Subject: Sprung end stop for floating guitar bridges

Hello,

We supply parts to guitar repairers. A floating tremolo bridge balances the strings against springs in the rear cavity, so one broken string or a resting palm puts the whole guitar out of tune. We want an adjustable sprung end stop that fixes to the cavity floor and bears on the bridge block. It must hold the bridge firmly at neutral, yield when the player pulls the arm up, leave dives free, and come back to the same place every time.

The holding force should adjust from 12 N for a light touch to 40 N. At 40 N the stop must still yield by 5 mm. Once it is fixed down, the fitter needs at least 4 mm of fine adjustment to meet the block. Settings are made with fingers or the small hex keys every repairer carries, and must survive playing. A hard pull on the arm can push with 220 N, and nothing may bend.

There is 25 mm of width between the bridge springs, 14 mm of height under the cover, and 80 mm from the block to the spring claw, moving parts and key included. Please keep it under 25 g; players notice weight. The floor is wood. We pack 2 mm wood screws with 4 mm heads. The cavity is dry, with some dust and sweat.

We expect to sell 1,500 a year. The unit should cost us no more than €15 without screws, including its share of any tooling in the first year.

Our shop has CNC lathes and mills, a press, sheet-metal work and finishing. Local suppliers offer die casting, moulding, heat treatment, plating, springs and standard components.

Regards,
Purchasing

# The design

**What the bridge asks for**

The stop must be solid in one direction and sprung in the other. At rest the block leans on it with less than the set force and nothing may move. Above that force it yields. The worst load is 220 N towards the spring claw. Positions below run along the axis from the outer face of the rear post (0) towards the block.

**Decisions**

1. **A preloaded pushrod, not a centring spring.** A spring tied to the block and acting both ways would also resist dives. Here the block only touches the tip, so it can swing away. A spring pushes the rod forward until a collar seats on a fixed post. That metal seat, not the spring, fixes neutral.

2. **Open posts, not a barrel.** A barrel round a 7.1 mm spring would be about 10 mm across and would fit the height, but it would hide the force adjustment. Two posts with a 30 mm gap leave the spring and its nut open to a finger.

3. **Position set by a thread, not by slots.** Slotted feet could give 4 mm, but each correction would mean loosening screws in wood. An M4 x 0.7 rod moves the tip 0.7 mm a turn. It is a bought 50 mm stainless set screw with a 2 mm hex socket. M3 would have only a 1.5 mm socket.

4. **Two nuts for two settings.** The stop nut's head seats on the rear post. The preload nut compresses the spring. To set the force, the key holds the rod while a finger turns the preload nut. To set the position, the key turns the rod while both nuts are held. The lead angle is atan(0.7 / (π x 3.55)) = 3.6°, well below the friction angle of brass on steel, so the loaded threads lock themselves.

5. **A 6 N/mm spring.** Music wire of 1 mm, 7.1 mm outside, with 7.5 active coils gives 81,500 x 1⁴ / (8 x 6.1³ x 7.5) = 6.0 N/mm, or 4.2 N a turn. It is 23 mm free and 9.5 mm solid. At 40 N it is 16.3 mm long, which leaves 6.8 mm. Wire of 1.2 mm over the same bore would be less stressed, but at 11 N/mm a 5 mm pull from 40 N would end at about 95 N instead of 70 N. Solid, the spring carries 81 N at 8 x 81 x 6.1 / π = 1,260 MPa, about 56% of the wire's strength. That leaves no margin for a spring as coiled, so it is preset.

6. **Brass slides in the posts; the steel thread does not.** The stop nut has a 4.9 mm sleeve in a 5 mm bore, and the plunger is 6.4 mm in a 6.5 mm bore. The sleeve is 18 mm long. It passes through the 6 mm post into the spring, and after a full 10 mm pull 2 mm of it is still inside the coils; a 14 mm sleeve would leave them after 8 mm. The preload nut's 2 mm spigot centres the other end. When spigot meets sleeve the spring is 14 mm long, which caps the force at 54 N and leaves 4.5 mm of travel, so the bridge cannot be locked solid.

7. **A plunger that stays in its bore.** It is 16 mm long with a 4 mm hardened ball standing 1 mm proud. With the tip 12.7 mm out, 4.3 mm of the plunger remains in the post. Pressed in until the block meets the post, 4 mm remains.

8. **A low aluminium bracket.** The axis is 7 mm up, so the coils clear the 3 mm base by 0.45 mm. The height is 12 mm. If the block strikes only the top of the front post, the base sees 220 x 10.5 / (12 x 3² / 6) = 128 MPa, about half the yield of 6061-T6. The tongue runs 8 mm behind the rear post. Tipping about its end, the front screws share 220 x 12 / 39.7 = 66 N of lift.

9. **Milling, not casting.** The bracket is about 2.8 cm³, or 8 g. In zinc it would weigh about 19 g and take the unit past 25 g. An aluminium die at an assumed €8,000 would add over €5 to each of the first 1,500 units, a third of the cost aim. Bent sheet needs no die, but its bores would have to be reamed in line after bending to hold 0.1 mm of play.

**Making the pieces**

- Bracket: milled from 6061-T6 flat bar in three set-ups, then tumbled. The smaller bore lies behind the larger, so both are reamed from the front in one clamping. The 1.8 mm ear blends admit a 3 mm cutter.
- Stop nut and preload nut: turned, knurled and tapped from C360 brass bar. They share one head, so they share tools. Only the head is tapped, since the shank wall is 0.4 mm.
- Plunger: turned and blind tapped from C360 bar, then bored for the ball in a second chucking.
- Spring: coiled, ends closed and ground, preset, blackened.
- Bought: M4 x 50 dog-point set screw in A2 stainless; 4 mm bearing-steel ball.

**Putting it together**

1. Press the ball into the plunger.
2. Put threadlocker in the plunger and tighten the rod home. Wipe it and let it cure.
3. Put the spring on the preload nut's spigot and lower both between the posts, nut forward. Loose, they take 27.8 mm of the 30 mm gap.
4. Feed the rod in from the front, socket first, through the preload nut, until the plunger is in its bore.
5. Run the stop nut on from the rear, its sleeve into the spring.
6. Set the tip 10 mm out, set the force, then press the tip several times and see that the stop nut reseats.

**Check against the brief**

- 12 N: met with the tip 7.8 to 12.7 mm out. The preload nut backs onto the plunger, so at 6.2 mm the least force would be 22 N. The nominal tip is therefore 10 mm out, and the bracket is fixed with its front post that far from the block. In return, full pulls close the coils from (13.5 - 10) x 6 = 21 N up.
- 40 N: met; 54 N is available. That a finger can turn the preload nut there isn't shown; the torque must be worked out.
- 5 mm of yield at 40 N: met with the tip 5 to 12.7 mm out, and 6.8 mm at the nominal setting. **Missed** closer in, where the block reaches the post sooner. The nominal 10 mm keeps the tip out of that range.
- 4 mm of adjustment: met. The tip runs from 7.8 to 12.7 mm at 12 N, and from 3.1 to 12.7 mm at 40 N.
- Room: met. Width is 22 mm and height 12 mm. The moving parts sweep at most 71.2 mm, and a key with a 16 mm short leg needs about 75 mm to go in.
- Mass: met, about 20 g.
- Dives: met. The block only touches the ball.
- Screws: met. The 2.2 mm holes clear them, and the rear heads clear the post by 0.6 mm.
- Dust and sweat: to be tested. The spring is only blackened. If it rusts, it needs stainless wire, with rate and stress worked out anew.
- 220 N: met for the bracket by the sum above. The rod's 2.5 mm point sees 220 / 4.9 = 45 MPa. The screws' grip in wood, the spring's set with its coils closed, and how far the ball dents its brass pocket are to be tested. Pressing the ball home with over 220 N would make that dent beforehand.
- Return to the same place: to be tested, above all after full pulls at 12 N, where the force that reseats the stop nut is least. The sleeve leaves the coils only below 9 N with the tip more than 12 mm out; there its tapered nose must lead it back.
- Holding its settings: to be tested. The stop nut is unloaded while lifted and could creep. If it does, its thread needs a locking patch, which isn't in the model yet.
- Cost: not costed; quotes must be summed against the €15 before release. Milling without a die, the shared nut head and the bought rod and ball serve it.

**Trade-offs and open points**

- Full 10 mm pulls give the spring a finite fatigue life at any force. The buyer must say how many it should last. At 12 N they leave 1.5 mm to solid, less than the 1.2 x 1.5 = 1.8 mm that EN 13906 asks for under repeated load: **missed** from 12 N up. From 21 N up, or from 12 N with the tip more than 11.5 mm out, a forced pull closes the coils. Presetting is there to bear that, and the set is to be tested. A larger spring, which would need a higher axis, must be worked out before release.
- Play is 0.1 mm nominal; scatter in reaming and turning may take some units to 0.13 mm.
- Brass runs in bare aluminium, and the hard ball can mark a soft bridge block. Both stay open: the bores may need hard anodising, and the buyer must say what the blocks are made of. Soft ones need a broader, softer tip.

design.py (build123d, millimetres) builds the pieces and their assembly, and ends with product, the parts list, where each made piece names the folder of its shop programs. Its other words: bodies: what moves as one, the first standing still; joins: how the copies of a body hold; joints: a tree, each at 0 in the pose drawn; after: joints that move first; holds_by: the pair that keeps a setting, or hand, or load; stops: copies that meet at the end of a range; springs: their two ends; order: each copy with the way it comes from, and how far; show: about six seconds of the product at work; stands: false if it is held, hung or bolted down; mounted: what a wall, door or bench holds; part_of: the larger machine; yearly: how many are made in a year; spec: the ratings, loads, sizes and flows of such a product.

FILE: design.py
"""Spring-loaded tremolo stabiliser for a floating guitar bridge.

The axis runs along y. The rear post's outer face is y = 0; the plunger points to +y, at the bridge block.
"""
import math

from build123d import *


# Bracket
width = 12
base_t = 3
height = 12
tongue_l = 8
rear_post_t = 6
front_post_t = 5
post_gap = 30
post_chamfer = 0.2
ear_span = 22
ear_r = 3.8
ear_blend = 1.8
rear_ear_y = 3.7
ear_pitch = 28
hole_span = 17.2
hole_d = 2.2  # clears a 2 mm wood screw
axis_z = 7
front_bore = 6.5
rear_bore = 5
bore_chamfer = 0.2
running_play = 0.1  # off the plunger and the sleeve: it takes up the rod's bow and the threads' run-out

# Rod: extra-long set screw with the ends of DIN 915, M4 x 0.7, for a 2 mm hex key
thread_d = 4
pitch = 0.7
tap_drill = 3.3
sink_d = 4.6  # at the mouths of the tapped holes
rod_l = 50
rod_tail = 2.7  # sets the tip 10 mm beyond the front post
rod_chamfer = 0.5
socket_af = 2
socket_mouth = 2.6
socket_depth = 2.5
dog_d, dog_l = 2.5, 2  # the point, tightened against the bottom of the plunger's hole

# Nuts: thumb nuts with a straight knurl of 0.8 pitch
head_d = 7
head_l = 4.8
head_chamfer = 0.4
seat_chamfer = 0.2
knurl_teeth = 28
knurl_depth = 0.3
knurl_width = 0.65
sleeve_l = 18  # 2 mm stays in the coils after a 10 mm pull
spigot_l = 2  # centres the spring, and limits the preload by meeting the sleeve
nose_depth, nose_l = 0.2, 0.6  # leads the shank into the coils
relief_depth, relief_l = 0.05, 0.8  # at the shank's root, so that the head seats flat
shank_bore = 4.1  # slips over the rod; only the head is tapped

# Plunger
plunger_l = 16
plunger_chamfer = 0.4
rod_engaged = 8.5
drill_angle = 118  # the drill's cone seats and centres the rod's point
ball_d = 4
ball_proud = 1
ball_grip = 0.04  # press fit

# Spring: music wire, preset, ends closed and ground; 6 N/mm; solid at 9.5 mm, 81 N and 56% of its tensile strength
spring_od = 7.1
wire_d = 1
active_coils = 7.5
spring_fitted = 19
spring_free = 23
spring_solid = 9.5

arch_r = width / 2
arch_z = height - arch_r
front_post_y = rear_post_t + post_gap
front_y = front_post_y + front_post_t
posts = [(0, rear_post_t), (front_post_y, front_post_t)]
ear_ys = [rear_ear_y, rear_ear_y + ear_pitch]
ear_centres = [(side * (ear_span / 2 - ear_r), y) for y in ear_ys for side in (-1, 1)]
hole_centres = [(side * hole_span / 2, y) for y in ear_ys for side in (-1, 1)]
sleeve_d = rear_bore - running_play
plunger_d = front_bore - running_play
drill_slope = 1 / math.tan(math.radians(drill_angle / 2))
drill_point = tap_drill / 2 * drill_slope
plunger_drill_depth = rod_engaged - (tap_drill - dog_d) / 2 * drill_slope
plunger_tap_depth = plunger_drill_depth - 1.5 * pitch
pocket_d = ball_d - ball_grip
pocket_depth = ball_d - ball_proud
rod_y = -head_l - rod_tail
preload_nut_y = rear_post_t + spring_fitted
plunger_y = rod_y + rod_l - rod_engaged
tip_y = plunger_y + plunger_l + ball_proud
shank_gap = preload_nut_y - spigot_l - sleeve_l


def base_outline():
    with BuildSketch() as outline:
        with Locations((0, arch_r - tongue_l)):
            Circle(arch_r)
            Rectangle(width, front_y + tongue_l - arch_r, align=(Align.CENTER, Align.MIN))
        with Locations(ear_centres):
            Circle(ear_r)
        roots = [v for v in outline.vertices() if abs(abs(v.X) - arch_r) < 0.01 and any(abs(v.Y - y) < ear_r for y in ear_ys)]
        fillet(roots, ear_blend)
    return outline.sketch


def make_bracket():
    with BuildPart() as bracket:
        extrude(base_outline(), base_t)
        for y, thickness in posts:
            with BuildSketch(Plane.XY.offset(base_t)) as foot:
                with Locations((0, y)):
                    Rectangle(width, thickness, align=(Align.CENTER, Align.MIN))
                chamfer(foot.vertices(), post_chamfer)
            extrude(amount=arch_z - base_t)
            with BuildSketch(Plane.XY.offset(arch_z)) as arch:
                with Locations((0, y)):
                    Rectangle(arch_r, thickness, align=Align.MIN)
                chamfer(arch.vertices().group_by(Axis.X)[-1], post_chamfer)
            revolve(axis=Axis((0, 0, arch_z), (0, -1, 0)), revolution_arc=180)
        with Locations(Plane.XY.offset(base_t)), Locations(hole_centres):
            Hole(hole_d / 2)
        with Locations(Plane((0, front_y, axis_z), z_dir=(0, 1, 0))):
            CounterSinkHole(front_bore / 2, front_bore / 2 + bore_chamfer, front_post_t, 90)
        with Locations(Plane((0, 0, axis_z), z_dir=(0, -1, 0))):
            Hole(rear_bore / 2, rear_post_t)
    return bracket.part


def shank_outline(length):
    """Radius and height of a sleeve's or spigot's corners, from its nose down to the seat."""
    r = sleeve_d / 2
    return [(r - nose_depth, length), (r, length - nose_l), (r, relief_l), (r - relief_depth, relief_l / 2), (r - relief_depth, 0)]


def knurled_nut(shank_l):
    """The seat face is z = 0, with the head below it and the shank above."""
    with BuildPart() as nut:
        Cylinder(head_d / 2, head_l, align=(Align.CENTER, Align.CENTER, Align.MAX))
        chamfer(nut.edges().sort_by(Axis.Z)[0], head_chamfer)
        chamfer(nut.edges().sort_by(Axis.Z)[-1], seat_chamfer)
        with BuildSketch(Plane.XZ):
            Polygon((shank_bore / 2, 0), (shank_bore / 2, shank_l), *shank_outline(shank_l), align=None)
        revolve(axis=Axis.Z)
        with BuildSketch():
            with PolarLocations(head_d / 2, knurl_teeth):
                Polygon((-knurl_depth, 0), (0, -knurl_width / 2), (0, knurl_width / 2), align=None)
        extrude(amount=-head_l, mode=Mode.SUBTRACT)
        with Locations(Plane.YX.offset(head_l)):
            CounterSinkHole(thread_d / 2, sink_d / 2, counter_sink_angle=90)
    return nut.part


def make_stop_nut():
    return knurled_nut(sleeve_l)


def make_preload_nut():
    return knurled_nut(spigot_l)


def make_plunger():
    """The tapped end is z = 0."""
    with BuildPart() as plunger:
        Cylinder(plunger_d / 2, plunger_l, align=(Align.CENTER, Align.CENTER, Align.MIN))
        chamfer(plunger.edges().filter_by(GeomType.CIRCLE), plunger_chamfer)
        with Locations(Plane.YX):
            CounterSinkHole(thread_d / 2, sink_d / 2, plunger_tap_depth, 90)
            Hole(tap_drill / 2, plunger_drill_depth)
        with Locations((0, 0, plunger_drill_depth)):
            Cone(tap_drill / 2, 0, drill_point, align=(Align.CENTER, Align.CENTER, Align.MIN), mode=Mode.SUBTRACT)
        with Locations((0, 0, plunger_l)):
            Hole(pocket_d / 2, pocket_depth)
    return plunger.part


def make_spring():
    """The room that the coils take up as fitted."""
    with BuildPart() as spring:
        with BuildSketch():
            Circle(spring_od / 2)
            Circle(spring_od / 2 - wire_d, mode=Mode.SUBTRACT)
        extrude(amount=spring_fitted)
    return spring.part


def make_rod():
    """The socket end is z = 0."""
    with BuildPart() as rod:
        Cylinder(thread_d / 2, rod_l - dog_l, align=(Align.CENTER, Align.CENTER, Align.MAX))
        chamfer(rod.edges().filter_by(GeomType.CIRCLE), rod_chamfer)
        Cylinder(dog_d / 2, rod_l, align=(Align.CENTER, Align.CENTER, Align.MAX))
        with BuildSketch():
            RegularPolygon(socket_af / 2, 6, major_radius=False, rotation=30)
        extrude(amount=-socket_depth, mode=Mode.SUBTRACT)
        CounterSinkHole(socket_af / 4, socket_mouth / 2, socket_depth, 90)
    return rod.part


def make_ball():
    with BuildPart() as ball:
        Sphere(ball_d / 2)
    return ball.part


if __name__ == "__main__":
    forward, rearward = (-90, 0, 0), (90, 0, 0)
    assembly = Compound(children=[
        Location() * make_bracket(),  # Bracket-1
        Location((0, 0, axis_z), forward) * make_stop_nut(),  # Stop nut-1
        Location((0, rear_post_t, axis_z), forward) * make_spring(),  # Spring-1
        Location((0, preload_nut_y, axis_z), rearward) * make_preload_nut(),  # Preload nut-1
        Location((0, rod_y, axis_z), rearward) * make_rod(),  # Rod-1
        Location((0, plunger_y, axis_z), forward) * make_plunger(),  # Plunger-1
        Location((0, tip_y - ball_d / 2, axis_z)) * make_ball(),  # Ball-1
    ])

on_axis = [0, 0, axis_z]
turn = 360 / pitch  # degrees a millimetre
least_preload = (preload_nut_y + head_l - plunger_y) * turn  # the nut backs onto the plunger, just after the spring comes loose
most_preload = shank_gap * turn  # 54 N: its spigot meets the sleeve, with 4.5 mm of stroke left
playing_preload = 4 * 360  # 41 N
stroke = spring_fitted - playing_preload / turn - spring_solid  # 6.7 mm at 41 N, until the coils close
least_reach = playing_preload - most_preload  # the spigot meets the sleeve
most_reach = rod_tail * turn  # the tip stands 12.7 beyond the front post, and the socket is flush with the stop nut
product = {
    "name": "Tremolo stabiliser",
    "yearly": 1500,
    "part_of": "electric guitar",
    "stands": False,
    "mounted": ["Bracket-1"],  # by four 2 mm wood screws, which the fitter puts in
    "pieces": {
        "Bracket": {"folder": "bracket", "material": "aluminium 6061-T6", "finish": "aluminium"},
        "Stop nut": {"folder": "stop_nut", "material": "brass C360", "finish": "brass"},
        "Preload nut": {"folder": "preload_nut", "material": "brass C360", "finish": "brass"},
        "Plunger": {"folder": "plunger", "material": "brass C360", "finish": "brass"},
        "Spring": {"folder": "spring", "material": "spring steel", "finish": "blackened steel"},  # music wire EN 10270-1 DH
        "Rod": {"bought": f"extra-long socket set screw with dog point M{thread_d} x {rod_l}, A2",
                "material": "stainless steel 304", "finish": "stainless steel",
                "threads": [{"male": True, "d": thread_d, "pitch": pitch, "from": [0, 0, 0], "to": [0, 0, dog_l + rod_chamfer - rod_l]}]},
        "Ball": {"bought": f"BALL {ball_d}", "material": "bearing steel 100Cr6"},
    },
    "bodies": {
        "frame": ["Bracket-1"],
        "stop nut": ["Stop nut-1"],
        "rod": ["Rod-1", "Plunger-1", "Ball-1"],
        "preload nut": ["Preload nut-1"],
    },
    "joins": [["Ball-1", "Plunger-1", "press"], ["Plunger-1", "Rod-1", "glue"]],  # the rod is screwed home in the plunger, with threadlocker
    "joints": [
        # The bridge block pushes and the spring returns. Up to 21 N of preload the block ends the stroke on the front post;
        # with more, or with the tip more than 10 mm out, a forced pull closes the coils. The slider is also free to turn
        {"name": "push", "type": "slide", "on": "frame", "moves": "stop nut", "at": on_axis, "axis": [0, -1, 0],
         "range": [0, stroke], "after": {"preload": playing_preload}, "holds_by": "load"},
        # The spring loads the flanks of both nuts' threads, which lock themselves
        {"name": "reach", "type": "screw", "on": "stop nut", "moves": "rod", "at": on_axis, "axis": [0, 1, 0],
         "pitch": pitch, "range": [least_reach, most_reach], "after": {"preload": playing_preload},
         "holds_by": ["Stop nut-1", "Rod-1"]},
        {"name": "preload", "type": "screw", "on": "rod", "moves": "preload nut", "at": on_axis, "axis": [0, -1, 0],
         "pitch": pitch, "range": [least_preload, most_preload], "holds_by": ["Spring-1", "Preload nut-1"]},
    ],
    "stops": [
        {"joint": "push", "at": 0, "between": ["Stop nut-1", "Bracket-1"]},
        {"joint": "reach", "at": least_reach, "between": ["Preload nut-1", "Stop nut-1"]},
        {"joint": "preload", "at": least_preload, "between": ["Preload nut-1", "Plunger-1"]},
        {"joint": "preload", "at": most_preload, "between": ["Preload nut-1", "Stop nut-1"]},
    ],
    "springs": [{"copy": "Spring-1", "from": ["frame", [0, rear_post_t, axis_z]], "to": ["preload nut", [0, preload_nut_y, axis_z]]}],
    "order": [
        {"put": ["Bracket-1"]},
        {"group": "sprung nut", "steps": [{"put": ["Preload nut-1"]}, {"put": ["Spring-1"], "from": [0, -1, 0], "travel": 8}]},
        {"put": ["@sprung nut"], "from": [0, 0, 1], "travel": 12},
        # On the bench, with the plunger in a collet: the key tightens the rod home, and the threadlocker is wiped and cured
        {"group": "pushrod", "steps": [
            {"put": ["Plunger-1"]},
            {"put": ["Ball-1"], "from": [0, 1, 0], "travel": 5},
            {"put": ["Rod-1"], "from": [0, -1, 0], "travel": 12},
        ]},
        {"put": ["@pushrod"], "from": [0, 1, 0], "travel": 55},  # socket first, screwed through the preload nut
        {"put": ["Stop nut-1"], "from": [0, -1, 0], "travel": 28},
    ],
    "show": [
        {"move": {"push": stroke}, "seconds": 1},
        {"move": {"push": 0}, "seconds": 0.6},
        {"move": {"preload": playing_preload}, "seconds": 1.2},
        {"move": {"push": stroke}, "seconds": 0.9},
        {"move": {"push": 0}, "seconds": 0.5},
        {"move": {"reach": 1080, "preload": playing_preload + 1080}, "seconds": 1},  # the key turns the rod through both nuts
        {"move": {"reach": 0, "preload": 0}, "seconds": 1},
    ],
    "spec": {
        "size": [59, 22, 12],
        "grams": 20,
        "loads": [
            {"joint": "push", "newtons": 81},
            {"on": "Bracket-1", "newtons": 220, "way": [0, -1, 0], "at": [0, rear_post_t, axis_z + spring_od / 2]},  # a hard pull on the arm, coils closed
        ],
    },
}
